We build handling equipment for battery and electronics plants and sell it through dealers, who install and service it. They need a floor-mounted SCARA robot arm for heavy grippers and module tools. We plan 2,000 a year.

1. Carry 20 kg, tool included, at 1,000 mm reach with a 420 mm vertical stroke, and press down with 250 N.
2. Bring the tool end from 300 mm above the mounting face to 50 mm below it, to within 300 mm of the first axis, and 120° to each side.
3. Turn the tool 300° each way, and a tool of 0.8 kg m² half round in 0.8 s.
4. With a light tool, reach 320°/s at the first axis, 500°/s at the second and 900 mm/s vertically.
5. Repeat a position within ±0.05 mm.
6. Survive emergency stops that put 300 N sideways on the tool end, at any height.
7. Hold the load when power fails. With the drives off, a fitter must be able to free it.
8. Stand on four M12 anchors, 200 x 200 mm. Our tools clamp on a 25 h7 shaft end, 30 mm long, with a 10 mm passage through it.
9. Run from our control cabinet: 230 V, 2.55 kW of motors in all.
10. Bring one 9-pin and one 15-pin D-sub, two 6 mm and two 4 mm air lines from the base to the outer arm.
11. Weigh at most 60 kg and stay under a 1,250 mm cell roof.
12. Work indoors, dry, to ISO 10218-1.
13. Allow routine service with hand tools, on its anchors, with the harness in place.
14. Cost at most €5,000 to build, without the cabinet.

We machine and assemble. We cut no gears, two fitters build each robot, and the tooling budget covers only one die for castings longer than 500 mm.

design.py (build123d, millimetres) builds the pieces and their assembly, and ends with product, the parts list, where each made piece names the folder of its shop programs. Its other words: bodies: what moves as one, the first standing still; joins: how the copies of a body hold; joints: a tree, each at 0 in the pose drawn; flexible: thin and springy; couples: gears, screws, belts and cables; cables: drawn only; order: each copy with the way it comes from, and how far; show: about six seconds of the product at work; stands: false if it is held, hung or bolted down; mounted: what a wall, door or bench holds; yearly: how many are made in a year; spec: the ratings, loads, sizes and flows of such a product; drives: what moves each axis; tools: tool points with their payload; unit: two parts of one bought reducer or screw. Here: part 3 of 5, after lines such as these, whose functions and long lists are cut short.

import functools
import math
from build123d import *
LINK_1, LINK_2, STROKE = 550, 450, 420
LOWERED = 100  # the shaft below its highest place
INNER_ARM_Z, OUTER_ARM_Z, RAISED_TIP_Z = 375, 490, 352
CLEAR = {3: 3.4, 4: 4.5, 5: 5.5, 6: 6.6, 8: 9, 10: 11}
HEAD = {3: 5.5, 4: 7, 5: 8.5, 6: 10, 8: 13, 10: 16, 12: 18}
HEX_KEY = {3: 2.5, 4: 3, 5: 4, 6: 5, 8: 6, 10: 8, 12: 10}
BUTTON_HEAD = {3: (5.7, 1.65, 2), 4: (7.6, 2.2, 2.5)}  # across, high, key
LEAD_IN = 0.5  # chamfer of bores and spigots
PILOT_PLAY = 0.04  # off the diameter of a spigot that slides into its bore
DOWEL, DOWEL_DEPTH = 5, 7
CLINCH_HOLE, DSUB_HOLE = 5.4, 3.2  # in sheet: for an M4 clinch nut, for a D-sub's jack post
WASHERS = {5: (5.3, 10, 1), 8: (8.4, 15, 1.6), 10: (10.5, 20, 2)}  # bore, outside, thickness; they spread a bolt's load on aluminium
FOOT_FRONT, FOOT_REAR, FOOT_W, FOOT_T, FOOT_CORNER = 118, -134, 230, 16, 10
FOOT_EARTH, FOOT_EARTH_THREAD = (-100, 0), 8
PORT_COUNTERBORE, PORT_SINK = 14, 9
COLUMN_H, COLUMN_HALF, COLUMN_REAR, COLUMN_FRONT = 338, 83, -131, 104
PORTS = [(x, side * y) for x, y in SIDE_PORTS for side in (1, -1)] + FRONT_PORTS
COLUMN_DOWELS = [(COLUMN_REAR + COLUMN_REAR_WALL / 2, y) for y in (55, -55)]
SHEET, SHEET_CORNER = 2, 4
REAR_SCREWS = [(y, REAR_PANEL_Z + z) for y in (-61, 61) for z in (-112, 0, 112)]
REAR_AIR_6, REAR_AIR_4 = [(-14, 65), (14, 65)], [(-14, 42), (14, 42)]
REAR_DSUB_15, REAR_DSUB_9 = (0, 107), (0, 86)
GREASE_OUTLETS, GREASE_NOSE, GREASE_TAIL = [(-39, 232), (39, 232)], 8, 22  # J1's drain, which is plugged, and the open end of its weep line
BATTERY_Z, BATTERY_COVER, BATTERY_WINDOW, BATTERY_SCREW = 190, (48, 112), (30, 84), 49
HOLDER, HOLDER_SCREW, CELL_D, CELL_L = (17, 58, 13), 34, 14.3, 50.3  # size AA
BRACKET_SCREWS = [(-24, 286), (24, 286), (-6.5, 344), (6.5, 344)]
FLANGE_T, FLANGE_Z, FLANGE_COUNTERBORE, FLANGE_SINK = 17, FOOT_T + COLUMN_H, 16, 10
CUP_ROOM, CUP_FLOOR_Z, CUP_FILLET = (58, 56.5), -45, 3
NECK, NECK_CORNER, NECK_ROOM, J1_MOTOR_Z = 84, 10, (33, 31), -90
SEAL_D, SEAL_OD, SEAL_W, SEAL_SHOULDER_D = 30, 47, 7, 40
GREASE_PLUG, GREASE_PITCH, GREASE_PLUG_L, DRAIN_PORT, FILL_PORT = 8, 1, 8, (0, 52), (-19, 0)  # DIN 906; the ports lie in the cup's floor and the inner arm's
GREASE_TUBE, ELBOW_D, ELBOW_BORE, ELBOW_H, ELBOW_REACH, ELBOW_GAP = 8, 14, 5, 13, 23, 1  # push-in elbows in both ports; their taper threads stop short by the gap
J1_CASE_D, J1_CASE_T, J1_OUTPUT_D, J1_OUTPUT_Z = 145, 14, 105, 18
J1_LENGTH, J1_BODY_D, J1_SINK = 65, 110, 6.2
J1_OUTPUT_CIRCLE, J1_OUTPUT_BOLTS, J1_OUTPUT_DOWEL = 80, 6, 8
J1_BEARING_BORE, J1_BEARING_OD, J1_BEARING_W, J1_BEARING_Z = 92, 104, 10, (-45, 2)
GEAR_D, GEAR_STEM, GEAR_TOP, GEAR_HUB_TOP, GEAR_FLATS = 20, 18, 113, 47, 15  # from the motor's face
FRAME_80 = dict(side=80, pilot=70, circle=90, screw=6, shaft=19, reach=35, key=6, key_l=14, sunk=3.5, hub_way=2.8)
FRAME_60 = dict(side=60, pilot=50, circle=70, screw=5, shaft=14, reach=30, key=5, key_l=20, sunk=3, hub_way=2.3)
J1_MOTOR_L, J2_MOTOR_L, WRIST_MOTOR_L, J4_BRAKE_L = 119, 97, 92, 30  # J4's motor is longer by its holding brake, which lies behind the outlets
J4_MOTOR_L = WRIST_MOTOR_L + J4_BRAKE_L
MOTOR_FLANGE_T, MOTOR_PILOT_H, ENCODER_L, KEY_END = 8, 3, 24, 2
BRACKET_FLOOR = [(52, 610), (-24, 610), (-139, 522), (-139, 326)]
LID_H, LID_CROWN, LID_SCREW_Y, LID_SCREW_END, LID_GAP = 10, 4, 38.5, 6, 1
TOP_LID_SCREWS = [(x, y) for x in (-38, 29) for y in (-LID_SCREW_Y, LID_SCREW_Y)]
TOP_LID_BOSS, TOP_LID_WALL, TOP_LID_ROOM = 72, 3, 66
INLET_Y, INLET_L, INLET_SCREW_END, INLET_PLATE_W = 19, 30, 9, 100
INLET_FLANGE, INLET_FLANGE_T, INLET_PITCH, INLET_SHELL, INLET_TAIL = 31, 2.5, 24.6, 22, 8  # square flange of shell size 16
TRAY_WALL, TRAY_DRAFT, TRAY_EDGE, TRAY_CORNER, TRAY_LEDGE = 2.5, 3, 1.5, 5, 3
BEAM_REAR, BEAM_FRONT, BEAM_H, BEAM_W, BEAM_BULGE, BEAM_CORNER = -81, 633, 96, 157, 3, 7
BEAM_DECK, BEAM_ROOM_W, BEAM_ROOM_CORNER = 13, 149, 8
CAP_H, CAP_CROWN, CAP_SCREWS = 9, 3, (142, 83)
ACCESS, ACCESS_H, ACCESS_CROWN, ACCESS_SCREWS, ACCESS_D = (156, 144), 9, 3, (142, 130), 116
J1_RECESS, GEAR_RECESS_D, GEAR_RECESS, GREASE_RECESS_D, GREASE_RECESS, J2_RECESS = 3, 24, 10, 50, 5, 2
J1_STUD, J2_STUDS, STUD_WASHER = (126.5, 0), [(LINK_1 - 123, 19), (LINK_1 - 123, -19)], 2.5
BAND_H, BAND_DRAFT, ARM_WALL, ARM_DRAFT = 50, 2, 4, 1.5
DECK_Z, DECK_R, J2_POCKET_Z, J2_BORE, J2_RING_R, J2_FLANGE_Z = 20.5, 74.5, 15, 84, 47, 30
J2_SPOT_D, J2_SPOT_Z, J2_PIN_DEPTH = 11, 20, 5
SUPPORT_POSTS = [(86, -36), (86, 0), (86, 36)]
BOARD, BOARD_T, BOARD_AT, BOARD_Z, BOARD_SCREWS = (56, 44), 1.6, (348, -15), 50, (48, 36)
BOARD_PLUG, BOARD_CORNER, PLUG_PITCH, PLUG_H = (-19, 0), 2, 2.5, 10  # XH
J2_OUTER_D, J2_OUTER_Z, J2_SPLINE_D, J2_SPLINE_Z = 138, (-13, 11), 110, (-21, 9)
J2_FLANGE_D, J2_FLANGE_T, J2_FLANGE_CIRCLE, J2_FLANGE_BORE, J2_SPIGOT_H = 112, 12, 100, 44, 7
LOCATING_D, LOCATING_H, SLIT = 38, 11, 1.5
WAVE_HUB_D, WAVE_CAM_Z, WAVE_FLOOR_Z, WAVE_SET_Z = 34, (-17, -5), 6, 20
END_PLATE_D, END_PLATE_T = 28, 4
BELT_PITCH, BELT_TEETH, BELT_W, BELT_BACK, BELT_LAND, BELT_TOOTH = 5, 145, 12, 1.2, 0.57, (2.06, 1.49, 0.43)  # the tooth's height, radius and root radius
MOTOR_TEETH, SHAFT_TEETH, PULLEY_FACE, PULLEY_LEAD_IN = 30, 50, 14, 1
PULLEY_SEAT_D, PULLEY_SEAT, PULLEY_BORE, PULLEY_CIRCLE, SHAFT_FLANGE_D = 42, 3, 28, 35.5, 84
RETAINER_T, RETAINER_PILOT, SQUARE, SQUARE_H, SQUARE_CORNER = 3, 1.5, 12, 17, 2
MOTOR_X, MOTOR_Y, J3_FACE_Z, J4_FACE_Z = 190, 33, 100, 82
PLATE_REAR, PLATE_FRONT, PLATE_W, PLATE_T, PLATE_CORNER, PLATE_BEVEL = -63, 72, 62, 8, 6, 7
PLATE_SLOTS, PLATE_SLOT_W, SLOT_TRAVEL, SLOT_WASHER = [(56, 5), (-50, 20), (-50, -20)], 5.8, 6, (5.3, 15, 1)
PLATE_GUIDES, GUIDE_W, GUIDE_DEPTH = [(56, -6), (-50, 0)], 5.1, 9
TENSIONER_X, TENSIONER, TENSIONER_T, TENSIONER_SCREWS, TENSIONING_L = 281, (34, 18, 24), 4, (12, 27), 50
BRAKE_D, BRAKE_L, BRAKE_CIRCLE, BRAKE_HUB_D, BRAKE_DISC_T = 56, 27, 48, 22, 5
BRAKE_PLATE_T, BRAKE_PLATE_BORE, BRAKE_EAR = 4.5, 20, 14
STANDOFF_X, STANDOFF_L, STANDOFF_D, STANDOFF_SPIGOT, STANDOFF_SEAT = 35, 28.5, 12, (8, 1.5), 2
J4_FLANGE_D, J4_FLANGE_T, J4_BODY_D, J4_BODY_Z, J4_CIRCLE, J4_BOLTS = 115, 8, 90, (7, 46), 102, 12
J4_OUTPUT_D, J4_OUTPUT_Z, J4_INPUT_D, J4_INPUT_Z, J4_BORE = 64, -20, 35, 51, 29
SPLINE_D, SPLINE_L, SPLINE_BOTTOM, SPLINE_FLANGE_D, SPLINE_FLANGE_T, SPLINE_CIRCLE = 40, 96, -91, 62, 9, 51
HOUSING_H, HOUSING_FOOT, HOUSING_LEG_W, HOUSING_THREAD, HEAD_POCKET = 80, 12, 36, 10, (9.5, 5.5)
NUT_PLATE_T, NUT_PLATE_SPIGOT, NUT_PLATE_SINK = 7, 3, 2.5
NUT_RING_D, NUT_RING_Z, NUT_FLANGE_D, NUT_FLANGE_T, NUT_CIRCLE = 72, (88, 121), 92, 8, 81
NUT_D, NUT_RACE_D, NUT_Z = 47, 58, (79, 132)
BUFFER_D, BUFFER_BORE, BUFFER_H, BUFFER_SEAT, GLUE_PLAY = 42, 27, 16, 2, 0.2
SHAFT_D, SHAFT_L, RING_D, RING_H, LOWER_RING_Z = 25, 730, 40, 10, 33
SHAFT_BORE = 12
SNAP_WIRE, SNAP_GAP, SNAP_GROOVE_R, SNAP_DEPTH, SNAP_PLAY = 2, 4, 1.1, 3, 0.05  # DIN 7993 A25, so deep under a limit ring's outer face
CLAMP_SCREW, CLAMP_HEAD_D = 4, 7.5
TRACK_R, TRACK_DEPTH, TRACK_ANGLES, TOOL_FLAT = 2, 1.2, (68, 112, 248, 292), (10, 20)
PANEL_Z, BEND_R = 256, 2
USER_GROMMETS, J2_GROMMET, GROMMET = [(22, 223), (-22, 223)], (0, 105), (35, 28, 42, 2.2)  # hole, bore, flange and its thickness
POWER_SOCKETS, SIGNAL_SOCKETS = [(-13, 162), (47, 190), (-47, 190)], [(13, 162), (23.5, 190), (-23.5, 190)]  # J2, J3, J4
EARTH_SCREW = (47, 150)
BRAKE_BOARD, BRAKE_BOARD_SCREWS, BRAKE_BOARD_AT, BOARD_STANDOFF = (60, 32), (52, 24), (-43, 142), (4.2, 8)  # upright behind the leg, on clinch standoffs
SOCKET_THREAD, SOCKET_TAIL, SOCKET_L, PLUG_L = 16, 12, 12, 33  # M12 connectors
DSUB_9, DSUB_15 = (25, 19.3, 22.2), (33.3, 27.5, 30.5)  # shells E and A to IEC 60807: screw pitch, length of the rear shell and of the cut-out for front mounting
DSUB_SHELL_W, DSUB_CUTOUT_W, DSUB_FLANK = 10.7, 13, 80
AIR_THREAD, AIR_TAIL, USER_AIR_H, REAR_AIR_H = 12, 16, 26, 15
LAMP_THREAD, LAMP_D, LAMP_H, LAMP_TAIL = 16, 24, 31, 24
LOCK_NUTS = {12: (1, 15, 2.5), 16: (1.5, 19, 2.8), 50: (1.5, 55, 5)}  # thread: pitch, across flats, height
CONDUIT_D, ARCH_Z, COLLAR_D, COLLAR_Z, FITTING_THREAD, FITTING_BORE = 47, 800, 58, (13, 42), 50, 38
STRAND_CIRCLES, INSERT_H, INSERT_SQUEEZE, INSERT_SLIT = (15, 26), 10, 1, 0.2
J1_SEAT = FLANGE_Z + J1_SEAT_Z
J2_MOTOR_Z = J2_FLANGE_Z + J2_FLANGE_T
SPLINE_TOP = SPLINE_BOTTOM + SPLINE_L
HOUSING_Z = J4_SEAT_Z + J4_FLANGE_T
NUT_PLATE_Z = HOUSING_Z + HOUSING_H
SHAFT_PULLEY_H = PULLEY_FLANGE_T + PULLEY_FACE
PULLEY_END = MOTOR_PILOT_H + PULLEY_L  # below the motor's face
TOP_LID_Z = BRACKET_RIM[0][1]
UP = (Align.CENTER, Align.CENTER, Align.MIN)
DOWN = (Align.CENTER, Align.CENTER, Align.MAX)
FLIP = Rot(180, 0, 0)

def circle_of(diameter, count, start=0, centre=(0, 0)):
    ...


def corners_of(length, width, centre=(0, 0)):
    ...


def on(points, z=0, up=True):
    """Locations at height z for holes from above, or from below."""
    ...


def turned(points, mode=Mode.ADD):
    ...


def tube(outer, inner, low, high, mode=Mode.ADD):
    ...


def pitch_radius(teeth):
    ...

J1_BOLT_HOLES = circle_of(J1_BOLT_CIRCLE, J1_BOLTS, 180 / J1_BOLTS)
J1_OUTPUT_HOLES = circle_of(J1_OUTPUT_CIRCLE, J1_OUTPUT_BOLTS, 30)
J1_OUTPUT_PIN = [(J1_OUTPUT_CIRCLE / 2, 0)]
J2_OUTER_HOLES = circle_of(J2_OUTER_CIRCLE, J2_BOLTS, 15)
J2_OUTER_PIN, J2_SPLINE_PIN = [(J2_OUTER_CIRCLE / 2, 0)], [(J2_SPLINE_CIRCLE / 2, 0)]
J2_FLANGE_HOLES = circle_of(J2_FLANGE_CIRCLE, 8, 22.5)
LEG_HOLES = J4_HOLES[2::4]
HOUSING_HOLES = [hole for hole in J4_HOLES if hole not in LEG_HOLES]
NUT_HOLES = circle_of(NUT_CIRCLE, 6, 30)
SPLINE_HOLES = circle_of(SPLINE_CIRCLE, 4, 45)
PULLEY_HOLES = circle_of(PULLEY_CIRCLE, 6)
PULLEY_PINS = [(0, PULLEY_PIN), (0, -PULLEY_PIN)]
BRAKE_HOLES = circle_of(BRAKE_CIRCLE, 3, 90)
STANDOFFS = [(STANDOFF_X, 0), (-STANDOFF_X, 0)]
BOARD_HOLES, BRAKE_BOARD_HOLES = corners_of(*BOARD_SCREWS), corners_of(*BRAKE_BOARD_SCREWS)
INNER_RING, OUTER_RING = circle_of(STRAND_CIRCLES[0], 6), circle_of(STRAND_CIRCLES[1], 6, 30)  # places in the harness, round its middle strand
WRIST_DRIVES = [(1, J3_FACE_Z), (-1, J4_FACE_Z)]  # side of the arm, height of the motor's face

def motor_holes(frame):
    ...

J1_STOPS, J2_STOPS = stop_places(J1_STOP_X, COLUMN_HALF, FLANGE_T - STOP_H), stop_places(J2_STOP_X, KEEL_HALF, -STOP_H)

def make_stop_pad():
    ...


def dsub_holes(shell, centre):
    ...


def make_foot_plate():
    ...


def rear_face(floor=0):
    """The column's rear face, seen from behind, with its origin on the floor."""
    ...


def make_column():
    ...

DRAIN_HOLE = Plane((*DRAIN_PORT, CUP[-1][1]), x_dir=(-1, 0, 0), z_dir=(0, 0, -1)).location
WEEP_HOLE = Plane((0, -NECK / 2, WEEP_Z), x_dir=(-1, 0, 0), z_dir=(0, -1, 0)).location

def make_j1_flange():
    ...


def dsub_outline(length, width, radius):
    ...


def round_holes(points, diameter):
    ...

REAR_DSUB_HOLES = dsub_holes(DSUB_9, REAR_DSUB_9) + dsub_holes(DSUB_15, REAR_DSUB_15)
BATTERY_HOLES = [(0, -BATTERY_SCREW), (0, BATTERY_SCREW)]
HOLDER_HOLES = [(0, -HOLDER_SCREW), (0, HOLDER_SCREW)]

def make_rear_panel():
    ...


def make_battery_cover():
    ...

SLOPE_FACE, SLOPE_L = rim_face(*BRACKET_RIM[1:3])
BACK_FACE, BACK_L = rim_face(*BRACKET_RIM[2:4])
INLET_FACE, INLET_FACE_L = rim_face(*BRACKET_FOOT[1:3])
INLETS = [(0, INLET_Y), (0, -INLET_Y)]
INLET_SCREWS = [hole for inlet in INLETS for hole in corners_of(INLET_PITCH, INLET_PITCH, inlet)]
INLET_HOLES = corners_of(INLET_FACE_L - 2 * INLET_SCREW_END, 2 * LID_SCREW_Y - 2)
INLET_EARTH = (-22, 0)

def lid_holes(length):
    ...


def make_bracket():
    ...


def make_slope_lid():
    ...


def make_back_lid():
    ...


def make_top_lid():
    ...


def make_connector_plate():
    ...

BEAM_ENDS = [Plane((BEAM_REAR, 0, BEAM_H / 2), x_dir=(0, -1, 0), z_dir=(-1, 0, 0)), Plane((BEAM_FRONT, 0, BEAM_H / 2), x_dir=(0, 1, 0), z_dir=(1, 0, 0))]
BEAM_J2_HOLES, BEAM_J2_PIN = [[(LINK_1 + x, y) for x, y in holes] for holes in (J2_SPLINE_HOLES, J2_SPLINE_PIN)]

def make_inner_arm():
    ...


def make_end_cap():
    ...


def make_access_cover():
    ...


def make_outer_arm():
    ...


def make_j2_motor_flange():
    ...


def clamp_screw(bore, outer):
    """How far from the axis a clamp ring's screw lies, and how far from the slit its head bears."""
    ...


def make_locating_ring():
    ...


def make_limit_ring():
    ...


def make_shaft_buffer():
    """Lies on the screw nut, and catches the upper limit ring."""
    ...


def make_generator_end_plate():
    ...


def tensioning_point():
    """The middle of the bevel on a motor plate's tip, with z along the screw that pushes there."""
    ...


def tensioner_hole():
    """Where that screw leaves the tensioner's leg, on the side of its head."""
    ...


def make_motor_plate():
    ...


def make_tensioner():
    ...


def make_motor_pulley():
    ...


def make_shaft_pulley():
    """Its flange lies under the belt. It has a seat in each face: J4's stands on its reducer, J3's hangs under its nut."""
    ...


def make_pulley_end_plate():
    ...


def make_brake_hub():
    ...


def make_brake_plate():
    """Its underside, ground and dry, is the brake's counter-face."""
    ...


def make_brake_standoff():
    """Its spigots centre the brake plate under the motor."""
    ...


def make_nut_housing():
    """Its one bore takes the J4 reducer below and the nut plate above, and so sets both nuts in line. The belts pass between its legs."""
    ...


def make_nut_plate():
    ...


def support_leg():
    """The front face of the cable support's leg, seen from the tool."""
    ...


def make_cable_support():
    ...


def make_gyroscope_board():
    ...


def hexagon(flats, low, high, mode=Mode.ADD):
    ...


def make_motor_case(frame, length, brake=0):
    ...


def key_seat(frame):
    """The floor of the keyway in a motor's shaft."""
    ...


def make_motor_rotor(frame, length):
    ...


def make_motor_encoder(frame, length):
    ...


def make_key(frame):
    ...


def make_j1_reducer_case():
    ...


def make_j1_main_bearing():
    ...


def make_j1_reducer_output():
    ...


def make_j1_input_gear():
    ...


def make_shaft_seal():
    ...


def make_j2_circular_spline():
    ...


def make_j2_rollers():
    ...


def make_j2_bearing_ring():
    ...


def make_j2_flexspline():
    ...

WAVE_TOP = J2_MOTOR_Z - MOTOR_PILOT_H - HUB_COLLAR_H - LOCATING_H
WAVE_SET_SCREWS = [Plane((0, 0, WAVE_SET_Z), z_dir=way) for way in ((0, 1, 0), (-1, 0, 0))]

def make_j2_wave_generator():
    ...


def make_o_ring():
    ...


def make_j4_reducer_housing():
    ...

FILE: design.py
def make_j4_reducer_output():
    r, bore, seat_r = J4_OUTPUT_D / 2, J4_INPUT_D / 2 + 0.03, SPLINE_D / 2
    with BuildPart() as output:
        turned([(seat_r, J4_OUTPUT_Z), (r, J4_OUTPUT_Z), (r, J4_BODY_Z[0] + 0.5), (37.9, J4_BODY_Z[0] + 0.5), (37.9, 10.05), (40.97, 10.05), (40.97, 21.95), (31.9, 21.95),
                (31.9, 42), (31, 42), (31, 21.95), (bore, 21.95), (bore, SPLINE_TOP + 1), (seat_r, SPLINE_TOP + 1)])
        with on(SPLINE_HOLES, J4_OUTPUT_Z, up=False):
            Hole(5 / 2, 10)
    return output.part


def make_j4_reducer_input():
    r, bore, end = J4_INPUT_D / 2, J4_BORE / 2, (PULLEY_SEAT_D - PILOT_PLAY) / 2
    with BuildPart() as shaft:
        turned([(bore, 8), (r, 8), (r, 31), (30.9, 31), (30.9, 41), (end, 41), (end, J4_INPUT_Z - LEAD_IN), (end - LEAD_IN, J4_INPUT_Z), (bore, J4_INPUT_Z)])
        with on(PULLEY_HOLES, J4_INPUT_Z):
            Hole(3 / 2, 7)
    return shaft.part


def spline_section(play):
    """The shaft's outline with its four ball tracks."""
    with BuildSketch() as section:
        Circle(SHAFT_D / 2 + play)
        with Locations(*[circle_of(SHAFT_D + 2 * (TRACK_R - TRACK_DEPTH), 1, a)[0] for a in TRACK_ANGLES]):
            Circle(TRACK_R - play, mode=Mode.SUBTRACT)
    return section.sketch


SNAP_GROOVES = [LOWER_RING_Z + SNAP_DEPTH, SHAFT_L - SNAP_DEPTH]


def make_shaft():
    r, bore, c = SHAFT_D / 2, SHAFT_BORE / 2, LEAD_IN
    with BuildPart() as shaft:
        extrude(spline_section(0), amount=SHAFT_L)
        turned([(bore, 0), (r - c, 0), (r + c, 2 * c), (r + c, SHAFT_L - 2 * c), (r - c, SHAFT_L), (bore, SHAFT_L)], Mode.INTERSECT)
        with Locations(*[(0, 0, z) for z in SNAP_GROOVES]):
            Torus(r - SNAP_WIRE / 2 + SNAP_GROOVE_R, SNAP_GROOVE_R, mode=Mode.SUBTRACT)
        with Locations((r, 0, sum(TOOL_FLAT) / 2)):  # flat and cone seat for the tool's set screw
            Box(2, SHAFT_D, TOOL_FLAT[1] - TOOL_FLAT[0], mode=Mode.SUBTRACT)
        with Locations(Plane((r - 1, 0, TOOL_FLAT[1] + 6), z_dir=(-1, 0, 0))):
            Cone(3, 0, 3, align=(Align.CENTER, Align.CENTER, Align.CENTER), mode=Mode.SUBTRACT)
    return shaft.part


def make_spline_nut():
    """The long kind, for the tool's moment: it reaches up into the J4 reducer's output."""
    with BuildPart() as nut:
        tube(SPLINE_D - PILOT_PLAY, 0, SPLINE_BOTTOM, SPLINE_TOP)
        chamfer(nut.edges().sort_by(Axis.Z)[-1], LEAD_IN)
        tube(SPLINE_FLANGE_D, 0, J4_OUTPUT_Z - SPLINE_FLANGE_T, J4_OUTPUT_Z)
        extrude(spline_section(0.03), amount=SPLINE_L, both=True, mode=Mode.SUBTRACT)
        with on(SPLINE_HOLES, J4_OUTPUT_Z):
            Hole(CLEAR[5] / 2, SPLINE_FLANGE_T)
    return nut.part


NUT_SEAT = NUT_PLATE_Z + NUT_PLATE_T


def make_screw_nut():
    (low, high), (first, last), end = NUT_Z, NUT_RING_Z, (PULLEY_SEAT_D - PILOT_PLAY) / 2
    r, race = NUT_D / 2, NUT_RACE_D / 2 - 0.03
    with BuildPart() as nut:
        turned([(SHAFT_D / 2, low), (end - LEAD_IN, low), (end, low + LEAD_IN), (end, low + 6), (r, low + 6), (r, first + 3.05), (race, first + 3.05), (race, last - 3.05),
                (r, last - 3.05), (r, high - 1), (r - 1, high), (SHAFT_D / 2, high)])
        with on(PULLEY_HOLES, low, up=False):
            Hole(3 / 2, 7)
        with Locations((0, 0, high)):
            Hole((BUFFER_D + GLUE_PLAY) / 2, BUFFER_SEAT)
    return nut.part


def make_screw_nut_bearing():
    (first, last), r, race, lip = NUT_RING_Z, (NUT_RING_D - PILOT_PLAY) / 2, NUT_RACE_D / 2, NUT_D / 2 + 0.5
    with BuildPart() as ring:
        turned([(lip, first), (r - LEAD_IN, first), (r, first + LEAD_IN), (r, NUT_SEAT), (NUT_FLANGE_D / 2, NUT_SEAT), (NUT_FLANGE_D / 2, NUT_SEAT + NUT_FLANGE_T),
                (r - 1, NUT_SEAT + NUT_FLANGE_T), (r - 1, last), (lip, last), (lip, last - 3), (race, last - 3), (race, first + 3), (lip, first + 3)])
        with on(NUT_HOLES, NUT_SEAT + NUT_FLANGE_T):
            Hole(CLEAR[5] / 2, NUT_FLANGE_T)
    return ring.part


BELT_SPAN = math.hypot(LINK_2 - MOTOR_X, MOTOR_Y)
BELT_R = pitch_radius(MOTOR_TEETH), pitch_radius(SHAFT_TEETH)
BELT_LEAN = math.asin((BELT_R[0] - BELT_R[1]) / BELT_SPAN)
BELT_RUN = BELT_SPAN * math.cos(BELT_LEAN)
BELT_WRAP = BELT_R[0] * (math.pi + 2 * BELT_LEAN), BELT_R[1] * (math.pi - 2 * BELT_LEAN)
BELT_STEP = (2 * BELT_RUN + sum(BELT_WRAP)) / BELT_TEETH


def on_belt(s, out):
    """The point s along the pitch line, clockwise from the motor pulley, and so far outside it."""
    (r1, r2), a = BELT_R, BELT_LEAN
    s %= BELT_TEETH * BELT_STEP
    if s < BELT_RUN:
        return (r1 + out) * math.sin(a) + s * math.cos(a), (r1 + out) * math.cos(a) - s * math.sin(a)
    s -= BELT_RUN
    if s < BELT_WRAP[1]:
        turn = math.pi / 2 - a - s / r2
        return BELT_SPAN + (r2 + out) * math.cos(turn), (r2 + out) * math.sin(turn)
    s -= BELT_WRAP[1]
    if s < BELT_RUN:
        return BELT_SPAN + (r2 + out) * math.sin(a) - s * math.cos(a), -(r2 + out) * math.cos(a) - s * math.sin(a)
    turn = a - math.pi / 2 - (s - BELT_RUN) / r1
    return (r1 + out) * math.cos(turn), (r1 + out) * math.sin(turn)


def make_belt():
    (height, radius, root), land = BELT_TOOTH, 0.03 - BELT_LAND
    half = math.sqrt((radius + root) ** 2 - (height - radius - root) ** 2)
    flank = (half * radius / (radius + root), root + (height - radius - root) * root / (radius + root))
    arcs = [[(half, 0), (half - root * math.sqrt(0.5), root * (1 - math.sqrt(0.5))), flank], [flank, (0, height), (-flank[0], flank[1])]]  # along the belt, and in from its land
    arcs.append([(-along, depth) for along, depth in reversed(arcs[0])])
    ends = [0, BELT_RUN, BELT_RUN + BELT_WRAP[1], 2 * BELT_RUN + BELT_WRAP[1]]
    a, b, c, d = [on_belt(s, BELT_BACK) for s in ends]
    with BuildLine() as back:
        Line(a, b)
        ThreePointArc(b, (BELT_SPAN + BELT_R[1] + BELT_BACK, 0), c)
        Line(c, d)
        ThreePointArc(d, (-BELT_R[0] - BELT_BACK, 0), a)
    inside = []
    for k in range(BELT_TEETH):
        s = k * BELT_STEP
        inside += [Edge.make_three_point_arc(*[on_belt(s - along, land - depth) for along, depth in arc]) for arc in arcs]
        inside.append(Edge.make_line(on_belt(s + half, land), on_belt(s + BELT_STEP - half, land)))
    with BuildPart() as belt:
        extrude(Face(back.wire(), [Wire(inside)]), amount=BELT_W, dir=(0, 0, 1))
    return belt.part


def belt_turns(side):
    """The heading of a belt, and how its motor pulley and shaft pulley are turned to take its teeth."""
    heading = math.degrees(math.atan2(-side * MOTOR_Y, LINK_2 - MOTOR_X))
    (x1, y1), (x2, y2) = [on_belt(BELT_STEP * round(s / BELT_STEP), 0) for s in (-BELT_WRAP[0] / 2, BELT_RUN + BELT_WRAP[1] / 2)]
    return heading, heading + math.degrees(math.atan2(y1, x1)), heading + math.degrees(math.atan2(y2, x2 - BELT_SPAN))


def make_brake_body():
    with BuildPart() as body:
        turned([(BRAKE_HUB_D / 2 + 0.5, BRAKE_DISC_T), (BRAKE_D / 2 - 0.5, BRAKE_DISC_T), (BRAKE_D / 2 - 0.5, BRAKE_DISC_T + 3), (BRAKE_D / 2, BRAKE_DISC_T + 3),
                (BRAKE_D / 2, BRAKE_L - 1), (BRAKE_D / 2 - 1, BRAKE_L), (BRAKE_HUB_D / 2 + 0.5, BRAKE_L)])
        with on(BRAKE_HOLES):
            Cylinder(2.75, BRAKE_DISC_T, align=UP)
        with on(BRAKE_HOLES, BRAKE_L):
            Hole(3.2 / 2)
    return body.part


def make_brake_disc():
    with BuildPart() as disc:
        tube(BRAKE_CIRCLE - 7, 0, 0, BRAKE_DISC_T)
        tube(BRAKE_HUB_D, 0, 0, 12)
        with BuildSketch():
            RectangleRounded(SQUARE + 0.1, SQUARE + 0.1, SQUARE_CORNER)
        extrude(amount=12, mode=Mode.SUBTRACT)
    return disc.part


def make_bulkhead(thread, tail, flats, profile, bore=0):
    """A fitting for a hole in sheet: a thread below, a hexagon on the sheet and a turned body above."""
    with BuildPart() as fitting:
        tube(thread, 0, -tail, 0)
        if flats:
            hexagon(flats, 0, profile[0][1])
        turned([(0, profile[0][1]), *profile, (0, profile[-1][1])])
        if bore:
            Cylinder(bore / 2, 200, mode=Mode.SUBTRACT)
    return fitting.part


def make_air_fitting(tube_d, height):
    return make_bulkhead(AIR_THREAD, AIR_TAIL, 14, [(6, 4), (6, height - 4), (4, height - 4), (4, height - 1.5), (5.5, height - 1.5), (5.5, height)], tube_d + 0.1)


def make_grease_elbow():
    """Its body swivels on the stud; the tube goes in from +x."""
    r, along = ELBOW_D / 2, Plane((0, 0, ELBOW_H), z_dir=(1, 0, 0))
    with BuildPart() as elbow:
        turned([*shank(GREASE_PLUG, GREASE_PLUG_L), (0, 0)])
        hexagon(12, 0, 4)
        turned([(0, 4), (r - 1.5, 4), (r - 1.5, ELBOW_H), (0, ELBOW_H)])
        with Locations(along):
            with Locations((0, 0, -r)):
                Cylinder(r, ELBOW_REACH + r, align=UP)
            Cylinder(ELBOW_BORE / 2, ELBOW_REACH, align=UP, mode=Mode.SUBTRACT)
            with Locations((0, 0, ELBOW_REACH)):
                Cylinder(GREASE_TUBE / 2 + 0.05, 16, align=DOWN, mode=Mode.SUBTRACT)
        tube(ELBOW_BORE, 0, -GREASE_PLUG_L, ELBOW_H + ELBOW_BORE / 2 + 0.5, Mode.SUBTRACT)
    return elbow.part


def make_grease_outlet():
    """Goes into the panel from the tube's side, so that the panel comes off without it; its nose is tapped for a plug."""
    with BuildPart() as outlet:
        add(make_bulkhead(AIR_THREAD, GREASE_NOSE, 15, [(ELBOW_D / 2, 5), (ELBOW_D / 2, GREASE_TAIL - 2.5), (5, GREASE_TAIL - 2.5), (5, GREASE_TAIL - 1.5), (6, GREASE_TAIL - 1.5), (6, GREASE_TAIL)], 6))
        tube(GREASE_TUBE + 0.1, 0, GREASE_TAIL - 16, GREASE_TAIL, Mode.SUBTRACT)
        tube(GREASE_PLUG, 0, -GREASE_NOSE, 2, Mode.SUBTRACT)
    return outlet.part


def make_conduit_fitting():
    low, neck = COLLAR_Z[0], CONDUIT_D / 2
    return make_bulkhead(FITTING_THREAD, 12, 55, [(neck - 0.5, 6), (neck - 0.5, low - 0.05), (neck - 1.5, low - 0.05), (neck - 1.5, low + 5.05), (neck, low + 5.05), (neck, low + 7)], FITTING_BORE)


def make_conduit_collar():
    """Holds the conduit's end, and turns in a groove of its fitting."""
    (low, top), r, neck = COLLAR_Z, COLLAR_D / 2, CONDUIT_D / 2
    with BuildPart() as collar:
        turned([(neck - 1.45, low), (r, low), (r, top - 3), (r - 3, top), (neck + 0.2, top), (neck + 0.2, low + 5), (neck - 1.45, low + 5)])
    return collar.part

def make_harness_insert():
    """Grips each strand of the harness where it leaves the conduit. The strands go in through its slits, with their connectors on."""
    with BuildPart() as insert:
        with BuildSketch():
            Circle((FITTING_BORE + INSERT_SQUEEZE) / 2)
            round_holes([(0, 0)], 5)
            round_holes(INNER_RING, 6)
            round_holes(OUTER_RING, 4.5)
            for x, y in [(0, 0), *INNER_RING[1:], *OUTER_RING]:
                with Locations(Pos(x, y) * Rot(0, 0, math.degrees(math.atan2(y, x)))):
                    Rectangle(FITTING_BORE, INSERT_SLIT, align=(Align.MIN, Align.CENTER), mode=Mode.SUBTRACT)
        extrude(amount=INSERT_H)
    return insert.part


def make_inlet():
    t = INLET_FLANGE_T
    with BuildPart() as inlet:
        add(make_bulkhead(INLET_SHELL, INLET_TAIL + SHEET, 0, [(10, 0), (10, 14), (12.7, 14), (12.7, INLET_L - 4), (11.5, INLET_L - 4), (11.5, INLET_L)]))
        with BuildSketch():
            RectangleRounded(INLET_FLANGE, INLET_FLANGE, 3)
            round_holes(corners_of(INLET_PITCH, INLET_PITCH), 3.2)
        extrude(amount=t)
        tube(20, 0, INLET_L - 10, INLET_L, Mode.SUBTRACT)
        with Locations((9.5, 0, INLET_L - 10)):  # key
            Box(2, 2, 10, align=UP)
    return inlet.part


SOCKET_NOSE = SOCKET_L + SHEET


def make_socket():
    """Goes in from the harness's side, and so comes out with its wires; its nut is on the plug's side."""
    with BuildPart() as socket:
        add(make_bulkhead(SOCKET_THREAD, SOCKET_NOSE, 19, [(7.5, 4), (7.5, SOCKET_TAIL)]))
        tube(12, 0, -SOCKET_NOSE, 8 - SOCKET_NOSE, Mode.SUBTRACT)
    return socket.part


def make_plug():
    return make_bulkhead(12, 6, 0, [(7.5, 0), (7.5, 10), (6.5, 10), (6.5, 24), (4.5, PLUG_L)])


def make_lamp():
    r = LAMP_D / 2
    with BuildPart() as lamp:
        add(make_bulkhead(LAMP_THREAD, LAMP_TAIL, 0, [(r, 0), (r, LAMP_H - 10)]))
        with BuildSketch(Plane.XZ):
            with BuildLine():
                RadiusArc((0, LAMP_H), (r, LAMP_H - 10), r + 0.3)
                Polyline((r, LAMP_H - 10), (0, LAMP_H - 10), (0, LAMP_H))
            make_face()
        revolve(axis=Axis.Z)
    return lamp.part


def make_button():
    return make_bulkhead(LAMP_THREAD, LAMP_TAIL, 0, [(9, 0), (9, 2), (6, 2.5), (6, 5)])


def make_dsub(shell):
    with BuildPart() as dsub:
        with BuildSketch():
            RectangleRounded(shell[0] + 6, 12.5, 1.5)
            round_holes(dsub_holes(shell, (0, 0)), DSUB_HOLE)
        extrude(amount=1)
        extrude(dsub_outline(shell[1] - 2.5, DSUB_SHELL_W - 2.5, 2.4), amount=6)
        extrude(dsub_outline(shell[1], DSUB_SHELL_W, 2.4), amount=-10)
    return dsub.part


def make_jack_post():
    """Holds a D-sub on its panel, and takes the 4-40 screw of the plug's hood."""
    with BuildPart() as post:
        hexagon(5, 0, 5)
        tube(3, 0, -6, 0)
        tube(2.8, 0, 1, 5, Mode.SUBTRACT)
    return post.part


def make_grommet():
    hole, bore, flange, t = GROMMET
    with BuildPart() as grommet:
        tube(flange, bore, -SHEET - t, t)
        fillet(grommet.edges().filter_by(GeomType.CIRCLE), 0.8)
        tube(flange, hole, -SHEET, 0, Mode.SUBTRACT)
    return grommet.part


TERMINAL_T, TERMINAL_END, EARTH_WASHER_T = 0.8, (18.3, 0, 2.5), 0.9


def make_ring_terminal():
    length, _, height = TERMINAL_END
    with BuildPart() as terminal:
        with BuildSketch():
            Circle(8.5 / 2)
            Rectangle(9, 3.4, align=(Align.MIN, Align.CENTER))
            round_holes([(0, 0)], 4.3)
        extrude(amount=TERMINAL_T)
        with BuildSketch(Plane.YZ.offset(length)):
            with Locations((0, height)):
                Circle(4.9 / 2)
        extrude(amount=-10.5)
    return terminal.part


def make_cell_holder():
    width, length, height = HOLDER
    with BuildPart() as holder:
        Box(width, length, height, align=UP)
        Box(9, 2 * HOLDER_SCREW + 8, 2, align=UP)
        with Locations((0, 0, 2 + CELL_D / 2)):
            Cylinder(CELL_D / 2, CELL_L, rotation=(90, 0, 0), mode=Mode.SUBTRACT)
            Box(CELL_D, CELL_L, height, align=UP, mode=Mode.SUBTRACT)
        with on(HOLDER_HOLES, 2):
            Hole(3.2 / 2)
    return holder.part


def make_cell():
    with BuildPart() as cell:
        tube(CELL_D, 0, 0, CELL_L - 1.2)
        tube(5.1, 0, 0, CELL_L)
    return cell.part


def make_board_plug(pins):
    with BuildPart() as plug:
        Box(5.8, pins * PLUG_PITCH + 2.4, 7, align=UP)
        Box(4.2, pins * PLUG_PITCH + 0.6, PLUG_H, align=UP)
    return plug.part


# Standard parts

def shank(size, length):
    tip = min(0.12 * size, 0.6)
    return [(0, -length), (size / 2 - tip, -length), (size / 2, tip - length), (size / 2, 0)]


@functools.cache
def make_cap_screw(size, length):
    r = HEAD[size] / 2
    with BuildPart() as screw:
        turned([*shank(size, length), (r, 0), (r, 0.9 * size), (r - 0.09 * size, size), (0, size)])
        hexagon(HEX_KEY[size], 0.45 * size, size, Mode.SUBTRACT)
    return screw.part


@functools.cache
def make_button_screw(size, length):
    across, high, key = BUTTON_HEAD[size]
    with BuildPart() as screw:
        with BuildSketch(Plane.XZ):
            with BuildLine():
                Polyline((0.2 * across, high), (0, high), *shank(size, length), (across / 2, 0), (across / 2, 0.15 * high))
                RadiusArc((0.2 * across, high), (across / 2, 0.15 * high), 0.6 * across)
            make_face()
        revolve(axis=Axis.Z)
        hexagon(key, 0.4 * high, high, Mode.SUBTRACT)
    return screw.part


@functools.cache
def make_pan_screw(length):
    with BuildPart() as screw:
        turned([*shank(3, length), (2.8, 0), (2.8, 1.1), (2.4, 1.9), (1.6, 2.4), (0, 2.4)])
        with Locations(*[Pos(0, 0, 1) * Rot(0, 0, a) for a in (0, 90)]):
            Box(3, 0.7, 2, align=UP, mode=Mode.SUBTRACT)
    return screw.part


def make_set_screw(size, length):
    with BuildPart() as screw:
        turned([*shank(size, length), (0, 0)])
        hexagon(size / 2, -2, 0, Mode.SUBTRACT)
    return screw.part


def make_dowel(size, length):
    c = 0.1 * size
    with BuildPart() as pin:
        turned([(0, 0), (size / 2 - c, 0), (size / 2, c), (size / 2, length - c), (size / 2 - c, length), (0, length)])
    return pin.part


def make_snap_ring():
    gap = math.degrees(2 * math.asin(SNAP_GAP / SHAFT_D))
    with BuildPart() as ring:
        Torus(SHAFT_D / 2, SNAP_WIRE / 2, major_angle=360 - gap, rotation=(0, 0, gap / 2))
    return ring.part


def make_grease_plug():
    with BuildPart() as plug:
        Cylinder(GREASE_PLUG / 2, GREASE_PLUG_L, align=DOWN)
        chamfer(plug.edges().filter_by(GeomType.CIRCLE), 0.6 * GREASE_PITCH)
        hexagon(4, -4, 0, Mode.SUBTRACT)
    return plug.part


def make_spring_pin():
    with BuildPart() as pin:
        turned([(0.9, 0), (1.2, 0), (1.5, 0.6), (1.5, 9.4), (1.2, 10), (0.9, 10)])
        Box(3, 0.4, 10, align=(Align.MIN, Align.CENTER, Align.MIN), mode=Mode.SUBTRACT)
    return pin.part


def make_clinch_nut():
    with BuildPart() as nut:
        tube(7.9, 4, 0, 2)
        tube(CLINCH_HOLE, 4, -0.9, 0)
    return nut.part


def make_clinch_standoff():
    with BuildPart() as standoff:
        tube(BOARD_STANDOFF[0], 3, 0, BOARD_STANDOFF[1])
    return standoff.part


def make_washer(bore, outer, thickness):
    with BuildPart() as washer:
        tube(outer, bore, 0, thickness)
    return washer.part


def make_nut(thread, flats, height):
    with BuildPart() as nut:
        hexagon(flats, 0, height)
        tube(thread, 0, 0, height, Mode.SUBTRACT)
    return nut.part


@functools.cache
def make_lock_nut(thread):
    return make_nut(thread, *LOCK_NUTS[thread][1:])


# Places

BASE = Rot(0, 0, 180)
FLANGE = BASE * Pos(0, 0, FLANGE_Z)
J1_MOTOR = FLANGE * Pos(0, 0, J1_MOTOR_Z)
J1_REDUCER = BASE * Pos(0, 0, J1_SEAT)
REAR = BASE * rear_face().location
GREASE_ELBOWS = [FLANGE * DRAIN_HOLE * Pos(0, 0, ELBOW_GAP), FLANGE * WEEP_HOLE]  # the neck's draft leaves the second its gap
BATTERY = REAR * Pos(0, BATTERY_Z, SHEET)
HOLDER_PLACE = BATTERY * Rot(0, 180, 0)
TOP_LID = BASE * Pos(0, 0, TOP_LID_Z)
SLOPE_LID, BACK_LID, INLET_PLATE = [BASE * face.location for face in (SLOPE_FACE, BACK_FACE, INLET_FACE)]
INNER_ARM = BASE * Pos(0, 0, INNER_ARM_Z)
END_CAPS = [INNER_ARM * end.location for end in BEAM_ENDS]
ACCESS_COVERS = [INNER_ARM * Pos(0, 0, BEAM_H), INNER_ARM * Pos(LINK_1, 0, 0) * FLIP]
STUDS = [INNER_ARM * Pos(*J1_STUD) * FLIP, *[INNER_ARM * Pos(x, y, BEAM_H) for x, y in J2_STUDS]]
OUTER_ARM = BASE * Pos(LINK_1, 0, OUTER_ARM_Z)
J2_MOTOR = OUTER_ARM * Pos(0, 0, J2_MOTOR_Z) * Rot(0, 180, 0)
J2_ROTOR = OUTER_ARM * Pos(0, 0, J2_MOTOR_Z) * FLIP
NOSE = OUTER_ARM * Pos(LINK_2, 0, 0)
WRIST_MOTORS = [OUTER_ARM * Pos(MOTOR_X, side * MOTOR_Y, z) for side, z in WRIST_DRIVES]  # J3, J4: the motors' faces
WRIST_TURNS = [belt_turns(side) for side, _ in WRIST_DRIVES]
WRIST_ROTORS = [face * Rot(0, 0, turns[1]) for face, turns in zip(WRIST_MOTORS, WRIST_TURNS)]
MOTOR_PULLEYS = [rotor * Pos(0, 0, -PULLEY_END) for rotor in WRIST_ROTORS]
SCREW_NUT, J4_INPUT = [NOSE * Rot(0, 0, turns[2]) for turns in WRIST_TURNS]
SHAFT_PULLEYS = [SCREW_NUT * Pos(0, 0, NUT_Z[0] + PULLEY_SEAT - SHAFT_PULLEY_H), J4_INPUT * Pos(0, 0, J4_INPUT_Z - PULLEY_SEAT)]
PULLEY_SCREWS = [SHAFT_PULLEYS[0] * Pos(0, 0, PULLEY_SEAT) * FLIP, SHAFT_PULLEYS[1] * Pos(0, 0, SHAFT_PULLEY_H - PULLEY_SEAT)]
TENSIONERS = [face * Pos(TENSIONER_X - MOTOR_X, 0, -PLATE_T) for face in WRIST_MOTORS]
TENSIONING = [face * tensioning_point().location for face in WRIST_MOTORS]
BRAKE_DROP = PLATE_T + STANDOFF_L + BRAKE_PLATE_T
BRAKE_PLATE = WRIST_MOTORS[0] * Pos(0, 0, -BRAKE_DROP)
BRAKE = BRAKE_PLATE * Rot(0, 180, 0)
SHAFT = BASE * Pos(LINK_1 + LINK_2, 0, RAISED_TIP_Z - LOWERED)
LIMIT_RINGS = [SHAFT * Pos(0, 0, LOWER_RING_Z + RING_H) * Rot(0, 180, 0), SHAFT * Pos(0, 0, SHAFT_L - RING_H) * Rot(0, 0, 180)]
LOCATING_RING = OUTER_ARM * Pos(0, 0, WAVE_TOP) * Rot(0, 0, 180)
GYROSCOPE = OUTER_ARM * Pos(*BOARD_AT, BOARD_Z) * Rot(0, 0, 180)
LEG = OUTER_ARM * support_leg().location
JUNCTION = LEG * Pos(*BRAKE_BOARD_AT, -BOARD_STANDOFF[1]) * Rot(0, 0, 90) * FLIP  # the brake board
PANEL = OUTER_ARM * Pos(0, 0, PANEL_Z)
CONDUIT_ENDS = [TOP_LID * Pos(0, 0, LID_H), PANEL * Pos(0, 0, SHEET)]
CONDUIT_NUTS = [TOP_LID * Pos(0, 0, LID_H - TOP_LID_WALL) * FLIP, PANEL * FLIP]
EARTH_STUDS = [INLET_PLATE * Pos(*INLET_EARTH) * FLIP * Rot(0, 0, -90), LEG * Pos(*EARTH_SCREW, -SHEET) * FLIP * Rot(0, 0, 180)]  # the faces that their terminals lie on
EARTH_POINTS = [*EARTH_STUDS, BASE * Pos(*FOOT_EARTH, FOOT_T)]


def spread(place, points, z, piece, up=True):
    """Copies of a piece at points of a place, z above it; upside down unless up."""
    return [place * Pos(x, y, z) * (Rot() if up else FLIP) * piece for x, y in points]


def each(places, points, z, piece, up=True):
    return [copy for place in places for copy in spread(place, points, z, piece, up)]


def clamp_screw_place(bore, outer, height):
    return Plane((*clamp_screw(bore, outer), height / 2), z_dir=(0, 1, 0)).location


HERE = [(0, 0)]

if __name__ == "__main__":
    cap, button = make_cap_screw, make_button_screw
    dowel, key_6, key_5 = make_dowel(DOWEL, 14), make_key(FRAME_80), make_key(FRAME_60)
    dsub_9, dsub_15, socket, plug, inlet = make_dsub(DSUB_9), make_dsub(DSUB_15), make_socket(), make_plug(), make_inlet()
    belt, clinch, jack_post, nut_3, washer_5 = make_belt(), make_clinch_nut(), make_jack_post(), make_nut(3, 5.5, 2.4), make_washer(*WASHERS[5])
    stop_pad, grease_plug = make_stop_pad(), make_grease_plug()
    assembly = Compound(children=[
        BASE * make_foot_plate(),  # Foot plate-1
        BASE * Pos(0, 0, FOOT_T) * make_column(),  # Column-1
        *spread(BASE, COLUMN_DOWELS, FOOT_T - DOWEL_DEPTH, dowel),  # Foot dowel
        *spread(BASE, PORTS, PORT_SINK, cap(8, 20), up=False),  # Foot screw
        FLANGE * make_j1_flange(),  # J1 flange-1
        *spread(FLANGE, COLUMN_DOWELS, -DOWEL_DEPTH - 1, dowel),  # Flange dowel
        *spread(FLANGE, PORTS, FLANGE_T - FLANGE_SINK, make_washer(*WASHERS[8])),  # J1 flange washer
        *spread(FLANGE, PORTS, FLANGE_T - FLANGE_SINK + WASHERS[8][2], cap(8, 20)),  # J1 flange screw
        *[place * stop * stop_pad for place, stops in ((FLANGE, J1_STOPS), (OUTER_ARM, J2_STOPS)) for stop in stops],  # Stop pad
        *each(GREASE_ELBOWS, HERE, 0, make_grease_elbow()),  # Grease elbow
        *spread(REAR, GREASE_OUTLETS, 0, make_grease_outlet(), up=False),  # Grease outlet
        *spread(REAR, GREASE_OUTLETS, SHEET, make_lock_nut(AIR_THREAD)),  # Grease outlet nut
        REAR * Pos(*GREASE_OUTLETS[0], GREASE_NOSE) * grease_plug,  # Grease plug-1
        INNER_ARM * Pos(*FILL_PORT, BEAM_DECK) * grease_plug,  # Grease plug-2
        FLANGE * Pos(0, 0, CUP_FLOOR_Z - SEAL_W) * make_shaft_seal(),  # J1 shaft seal-1
        J1_MOTOR * make_motor_case(FRAME_80, J1_MOTOR_L),  # J1 motor stator-1
        J1_MOTOR * make_motor_rotor(FRAME_80, J1_MOTOR_L),  # J1 motor rotor-1
        J1_MOTOR * make_motor_encoder(FRAME_80, J1_MOTOR_L),  # J1 motor encoder-1
        *spread(J1_MOTOR, motor_holes(FRAME_80), -MOTOR_FLANGE_T, cap(6, 20), up=False),  # J1 motor screw
        *[rotor * key_seat(FRAME_80).location * key_6 for rotor in (J1_MOTOR, J2_ROTOR)],  # Arm motor key
        J1_MOTOR * make_j1_input_gear(),  # J1 input gear-1
        J1_MOTOR * Pos(0, 0, GEAR_TOP) * make_washer(6.2, 10, 1),  # Input gear seal-1
        J1_MOTOR * Pos(0, 0, GEAR_TOP + 1) * cap(6, 90),  # Input gear screw-1
        J1_REDUCER * make_j1_reducer_case(),  # J1 reducer case-1
        *each([J1_REDUCER * Pos(0, 0, z) for z in J1_BEARING_Z], HERE, 0, make_j1_main_bearing()),  # J1 main bearing
        J1_REDUCER * make_j1_reducer_output(),  # J1 reducer output-1
        *spread(J1_REDUCER, J1_BOLT_HOLES, J1_CASE_T - J1_SINK, cap(6, 30)),  # J1 reducer screw
        REAR * make_rear_panel(),  # Rear panel-1
        *spread(REAR, REAR_SCREWS, SHEET, button(4, 10)),  # Rear panel screw
        *spread(REAR, REAR_AIR_6, SHEET, make_air_fitting(6, REAR_AIR_H)),  # Rear air fitting 6 mm
        *spread(REAR, REAR_AIR_4, SHEET, make_air_fitting(4, REAR_AIR_H)),  # Rear air fitting 4 mm
        *spread(REAR, REAR_AIR_6 + REAR_AIR_4, 0, make_lock_nut(AIR_THREAD), up=False),  # Rear air nut
        REAR * Pos(*REAR_DSUB_9, SHEET) * dsub_9,  # D-sub 9 pin-1
        REAR * Pos(*REAR_DSUB_15, SHEET) * dsub_15,  # D-sub 15 pin-1
        *spread(REAR, REAR_DSUB_HOLES, SHEET + 1, jack_post),  # Rear jack post
        *spread(REAR, REAR_DSUB_HOLES, 0, nut_3, up=False),  # Rear D-sub nut
        *spread(BATTERY, BATTERY_HOLES, -SHEET, clinch, up=False),  # Rear panel nut
        BATTERY * make_battery_cover(),  # Battery cover-1
        *spread(BATTERY, BATTERY_HOLES, SHEET, button(4, 8)),  # Battery cover screw
        HOLDER_PLACE * make_cell_holder(),  # Cell holder-1
        *spread(BATTERY, HOLDER_HOLES, SHEET, make_pan_screw(8)),  # Cell holder screw
        *spread(HOLDER_PLACE, HOLDER_HOLES, 2, nut_3),  # Cell holder nut
        HOLDER_PLACE * Pos(0, CELL_L / 2, 2 + CELL_D / 2) * Rot(90, 0, 0) * make_cell(),  # Encoder cell-1
        BASE * make_bracket(),  # Bracket-1
        *spread(REAR, BRACKET_SCREWS, COLUMN_REAR - BRACKET_FLOOR[-1][0], cap(5, 16)),  # Bracket screw
        TOP_LID * make_top_lid(),  # Bracket top lid-1
        *spread(TOP_LID, TOP_LID_SCREWS, TRAY_LEDGE, button(3, 8)),  # Top lid screw
        SLOPE_LID * make_slope_lid(),  # Bracket slope lid-1
        *spread(SLOPE_LID, lid_holes(SLOPE_L), TRAY_LEDGE, button(3, 8)),  # Slope lid screw
        BACK_LID * make_back_lid(),  # Bracket back lid-1
        *spread(BACK_LID, lid_holes(BACK_L), TRAY_LEDGE, button(3, 8)),  # Back lid screw
        INLET_PLATE * make_connector_plate(),  # Connector plate-1
        *spread(INLET_PLATE, INLET_HOLES, SHEET, button(3, 6)),  # Connector plate screw
        INLET_PLATE * Pos(*INLETS[0], SHEET) * inlet,  # Power inlet-1
        INLET_PLATE * Pos(*INLETS[1], SHEET) * inlet,  # Signal inlet-1
        *spread(INLET_PLATE, INLET_SCREWS, SHEET + INLET_FLANGE_T, button(3, 6)),  # Inlet screw
        *each(EARTH_STUDS, HERE, -SHEET, button(4, 8), up=False),  # Earth stud
        *each(EARTH_POINTS, HERE, 0, make_ring_terminal()),  # Earth terminal
        *each(EARTH_POINTS, HERE, TERMINAL_T, make_washer(4.1, 7.6, EARTH_WASHER_T)),  # Earth washer
        *each(EARTH_STUDS, HERE, TERMINAL_T + EARTH_WASHER_T, make_nut(4, 7, 3.2)),  # Earth nut
        EARTH_POINTS[-1] * Pos(0, 0, TERMINAL_T + EARTH_WASHER_T) * cap(4, 8),  # Earth screw-1
        *each(CONDUIT_ENDS, HERE, 0, make_conduit_fitting()),  # Conduit fitting
        *each(CONDUIT_ENDS, HERE, 0, make_conduit_collar()),  # Conduit collar
        *each(CONDUIT_ENDS, HERE, -2, make_harness_insert()),  # Harness insert
        *each(CONDUIT_NUTS, HERE, 0, make_lock_nut(FITTING_THREAD)),  # Conduit nut
        INNER_ARM * make_inner_arm(),  # Inner arm-1
        *spread(INNER_ARM, J1_OUTPUT_HOLES, BEAM_DECK, make_washer(*WASHERS[10])),  # J1 output washer
        *spread(INNER_ARM, J1_OUTPUT_HOLES, BEAM_DECK + WASHERS[10][2], cap(10, 25)),  # J1 output screw
        *spread(INNER_ARM, J1_OUTPUT_PIN, J1_RECESS - 10, make_dowel(J1_OUTPUT_DOWEL, 20)),  # J1 output dowel
        *each(END_CAPS, HERE, 0, make_end_cap()),  # End cap
        *each(END_CAPS, corners_of(*CAP_SCREWS), TRAY_LEDGE, button(4, 10)),  # End cap screw
        *each(ACCESS_COVERS, HERE, 0, make_access_cover()),  # Access cover
        *each(ACCESS_COVERS, corners_of(*ACCESS_SCREWS), TRAY_LEDGE, button(4, 8)),  # Access cover screw
        *each(STUDS, HERE, STUD_WASHER, cap(12, 16)),  # Stop stud
        *each(STUDS, HERE, 0, make_washer(12.2, 18, STUD_WASHER)),  # Stop stud washer
        OUTER_ARM * make_j2_circular_spline(),  # J2 circular spline-1
        OUTER_ARM * make_j2_rollers(),  # J2 crossed rollers-1
        OUTER_ARM * make_j2_bearing_ring(),  # J2 bearing ring-1
        OUTER_ARM * make_j2_flexspline(),  # J2 flexspline-1
        OUTER_ARM * make_j2_wave_generator(),  # J2 wave generator-1
        *spread(INNER_ARM, BEAM_J2_HOLES, BEAM_H - BEAM_DECK, washer_5, up=False),  # Circular spline washer
        *spread(INNER_ARM, BEAM_J2_HOLES, BEAM_H - BEAM_DECK - WASHERS[5][2], cap(5, 20), up=False),  # Circular spline screw
        *spread(OUTER_ARM, J2_SPLINE_PIN, J2_SPLINE_Z[0] + DOWEL_DEPTH, dowel, up=False),  # Circular spline dowel
        *spread(OUTER_ARM, J2_OUTER_PIN, J2_OUTER_Z[1] - J2_PIN_DEPTH, dowel),  # J2 reducer dowel
        OUTER_ARM * make_outer_arm(),  # Outer arm-1
        *spread(OUTER_ARM, J2_OUTER_HOLES, J2_SPOT_Z, washer_5),  # J2 reducer washer
        *spread(OUTER_ARM, J2_OUTER_HOLES, J2_SPOT_Z + WASHERS[5][2], cap(5, 20)),  # J2 reducer screw
        OUTER_ARM * Pos(0, 0, J2_FLANGE_Z) * make_j2_motor_flange(),  # J2 motor flange-1
        OUTER_ARM * Pos(0, 0, J2_FLANGE_Z - J2_SPIGOT_H / 2) * make_o_ring(),  # J2 flange O-ring-1
        *spread(OUTER_ARM, J2_FLANGE_HOLES, J2_MOTOR_Z, cap(5, 20)),  # J2 flange screw
        J2_MOTOR * make_motor_case(FRAME_80, J2_MOTOR_L),  # J2 motor stator-1
        J2_ROTOR * make_motor_rotor(FRAME_80, J2_MOTOR_L),  # J2 motor rotor-1
        J2_MOTOR * make_motor_encoder(FRAME_80, J2_MOTOR_L),  # J2 motor encoder-1
        *spread(J2_MOTOR, motor_holes(FRAME_80), -MOTOR_FLANGE_T, cap(6, 16), up=False),  # J2 motor screw
        LOCATING_RING * make_locating_ring(),  # Locating ring-1
        LOCATING_RING * clamp_screw_place(FRAME_80["shaft"], LOCATING_D, LOCATING_H) * cap(CLAMP_SCREW, 16),  # Locating ring screw-1
        *each([OUTER_ARM * face.location for face in WAVE_SET_SCREWS], HERE, FRAME_80["shaft"] / 2 + 5, make_set_screw(4, 5)),  # Generator set screw
        OUTER_ARM * Pos(0, 0, WAVE_FLOOR_Z) * FLIP * make_generator_end_plate(),  # Generator end plate-1
        OUTER_ARM * Pos(0, 0, WAVE_FLOOR_Z - END_PLATE_T) * FLIP * cap(6, 16),  # Generator end screw-1
        GYROSCOPE * make_gyroscope_board(),  # Gyroscope board-1
        GYROSCOPE * Pos(*BOARD_PLUG, BOARD_T) * make_board_plug(4),  # Board plug-1
        *spread(GYROSCOPE, BOARD_HOLES, BOARD_T, make_pan_screw(6)),  # Board screw
        NOSE * make_j4_reducer_housing(),  # J4 reducer housing-1
        NOSE * make_j4_reducer_output(),  # J4 reducer output-1
        J4_INPUT * make_j4_reducer_input(),  # J4 reducer input-1
        *spread(NOSE, LEG_HOLES, HOUSING_Z, cap(5, 16)),  # J4 reducer screw
        NOSE * Pos(0, 0, HOUSING_Z) * make_nut_housing(),  # Nut housing-1
        *spread(NOSE, HOUSING_HOLES, HOUSING_Z + HOUSING_FOOT, cap(5, 30)),  # Nut housing screw
        NOSE * make_spline_nut(),  # Spline nut-1
        *spread(NOSE, SPLINE_HOLES, J4_OUTPUT_Z - SPLINE_FLANGE_T, cap(5, 16), up=False),  # Spline nut screw
        NOSE * Pos(0, 0, NUT_PLATE_Z) * make_nut_plate(),  # Nut plate-1
        *spread(NOSE, LEG_HOLES, NUT_SEAT - NUT_PLATE_SINK, cap(5, 12)),  # Nut plate screw
        NOSE * make_screw_nut_bearing(),  # Screw nut bearing-1
        SCREW_NUT * make_screw_nut(),  # Screw nut-1
        SCREW_NUT * Pos(0, 0, NUT_Z[1] - BUFFER_SEAT) * make_shaft_buffer(),  # Shaft buffer-1
        *spread(NOSE, NUT_HOLES, NUT_SEAT + NUT_FLANGE_T, cap(5, 16)),  # Nut flange screw
        *each(SHAFT_PULLEYS, HERE, 0, make_shaft_pulley()),  # Shaft pulley
        *each(PULLEY_SCREWS, PULLEY_HOLES, 0, cap(3, 16)),  # Shaft pulley screw
        SHAFT * make_shaft(),  # Shaft-1
        *each(LIMIT_RINGS, HERE, 0, make_limit_ring()),  # Limit ring
        *[ring * clamp_screw_place(SHAFT_D, RING_D, RING_H) * cap(CLAMP_SCREW, 12) for ring in LIMIT_RINGS],  # Limit ring screw
        *each([SHAFT * Pos(0, 0, z) * Rot(0, 0, 180) for z in SNAP_GROOVES], HERE, 0, make_snap_ring()),  # Snap ring
        *each(WRIST_MOTORS, PLATE_GUIDES, -PLATE_T - GUIDE_DEPTH, dowel),  # Guide dowel
        *each(WRIST_MOTORS, HERE, 0, make_motor_plate()),  # Motor plate
        *each(WRIST_MOTORS, PLATE_SLOTS, 0, make_washer(*SLOT_WASHER)),  # Motor plate washer
        *each(WRIST_MOTORS, PLATE_SLOTS, SLOT_WASHER[2], cap(5, 16)),  # Motor plate screw
        WRIST_MOTORS[0] * FLIP * make_motor_case(FRAME_60, WRIST_MOTOR_L),  # J3 motor stator-1
        WRIST_ROTORS[0] * FLIP * make_motor_rotor(FRAME_60, WRIST_MOTOR_L),  # J3 motor rotor-1
        WRIST_MOTORS[0] * FLIP * make_motor_encoder(FRAME_60, WRIST_MOTOR_L),  # J3 motor encoder-1
        WRIST_MOTORS[1] * FLIP * make_motor_case(FRAME_60, J4_MOTOR_L, J4_BRAKE_L),  # J4 motor stator-1
        WRIST_ROTORS[1] * FLIP * make_motor_rotor(FRAME_60, J4_MOTOR_L),  # J4 motor rotor-1
        WRIST_MOTORS[1] * FLIP * make_motor_encoder(FRAME_60, J4_MOTOR_L),  # J4 motor encoder-1
        *each(WRIST_MOTORS, motor_holes(FRAME_60), MOTOR_FLANGE_T, cap(5, 16)),  # Wrist motor screw
        *[rotor * FLIP * key_seat(FRAME_60).location * key_5 for rotor in WRIST_ROTORS],  # Wrist motor key

        *each(MOTOR_PULLEYS, HERE, 0, make_motor_pulley()),  # Motor pulley
        MOTOR_PULLEYS[0] * make_brake_hub(),  # Brake hub-1
        *spread(MOTOR_PULLEYS[0], PULLEY_PINS, -RETAINER_T, make_spring_pin()),  # Brake hub pin
        MOTOR_PULLEYS[0] * Pos(0, 0, -RETAINER_T - SQUARE_H) * FLIP * cap(5, 30),  # Brake hub screw-1
        MOTOR_PULLEYS[1] * make_pulley_end_plate(),  # Pulley end plate-1
        MOTOR_PULLEYS[1] * Pos(0, 0, -RETAINER_T) * FLIP * cap(5, 16),  # Pulley end screw-1
        *[face * Pos(0, 0, 1 - PULLEY_END) * Rot(0, 0, turns[0]) * belt for face, turns in zip(WRIST_MOTORS, WRIST_TURNS)],  # Belt
        *spread(BRAKE_PLATE, STANDOFFS, BRAKE_PLATE_T, make_brake_standoff()),  # Brake standoff
        BRAKE_PLATE * make_brake_plate(),  # Brake plate-1
        *spread(BRAKE_PLATE, STANDOFFS, 0, cap(4, 40), up=False),  # Brake plate screw
        BRAKE * make_brake_body(),  # Brake body-1
        WRIST_ROTORS[0] * Pos(0, 0, -BRAKE_DROP) * FLIP * make_brake_disc(),  # Brake disc-1
        *spread(BRAKE, BRAKE_HOLES, BRAKE_L, cap(3, 30)),  # Brake screw
        *each(TENSIONERS, HERE, 0, make_tensioner()),  # Tensioner
        *each(TENSIONERS, [(x, 0) for x in TENSIONER_SCREWS], TENSIONER_T, cap(4, 12)),  # Tensioner foot screw
        *each(TENSIONING, HERE, TENSIONING_L, cap(8, TENSIONING_L)),  # Tensioning screw
        *each([place * tensioner_hole().location for place in TENSIONERS], HERE, 0, make_nut(8, 13, 6.8)),  # Tensioning nut
        OUTER_ARM * make_cable_support(),  # Cable support-1
        *spread(OUTER_ARM, SUPPORT_POSTS, BAND_H + SHEET, cap(4, 12)),  # Cable support screw
        *spread(LEG, POWER_SOCKETS, -SHEET, socket, up=False),  # Power socket
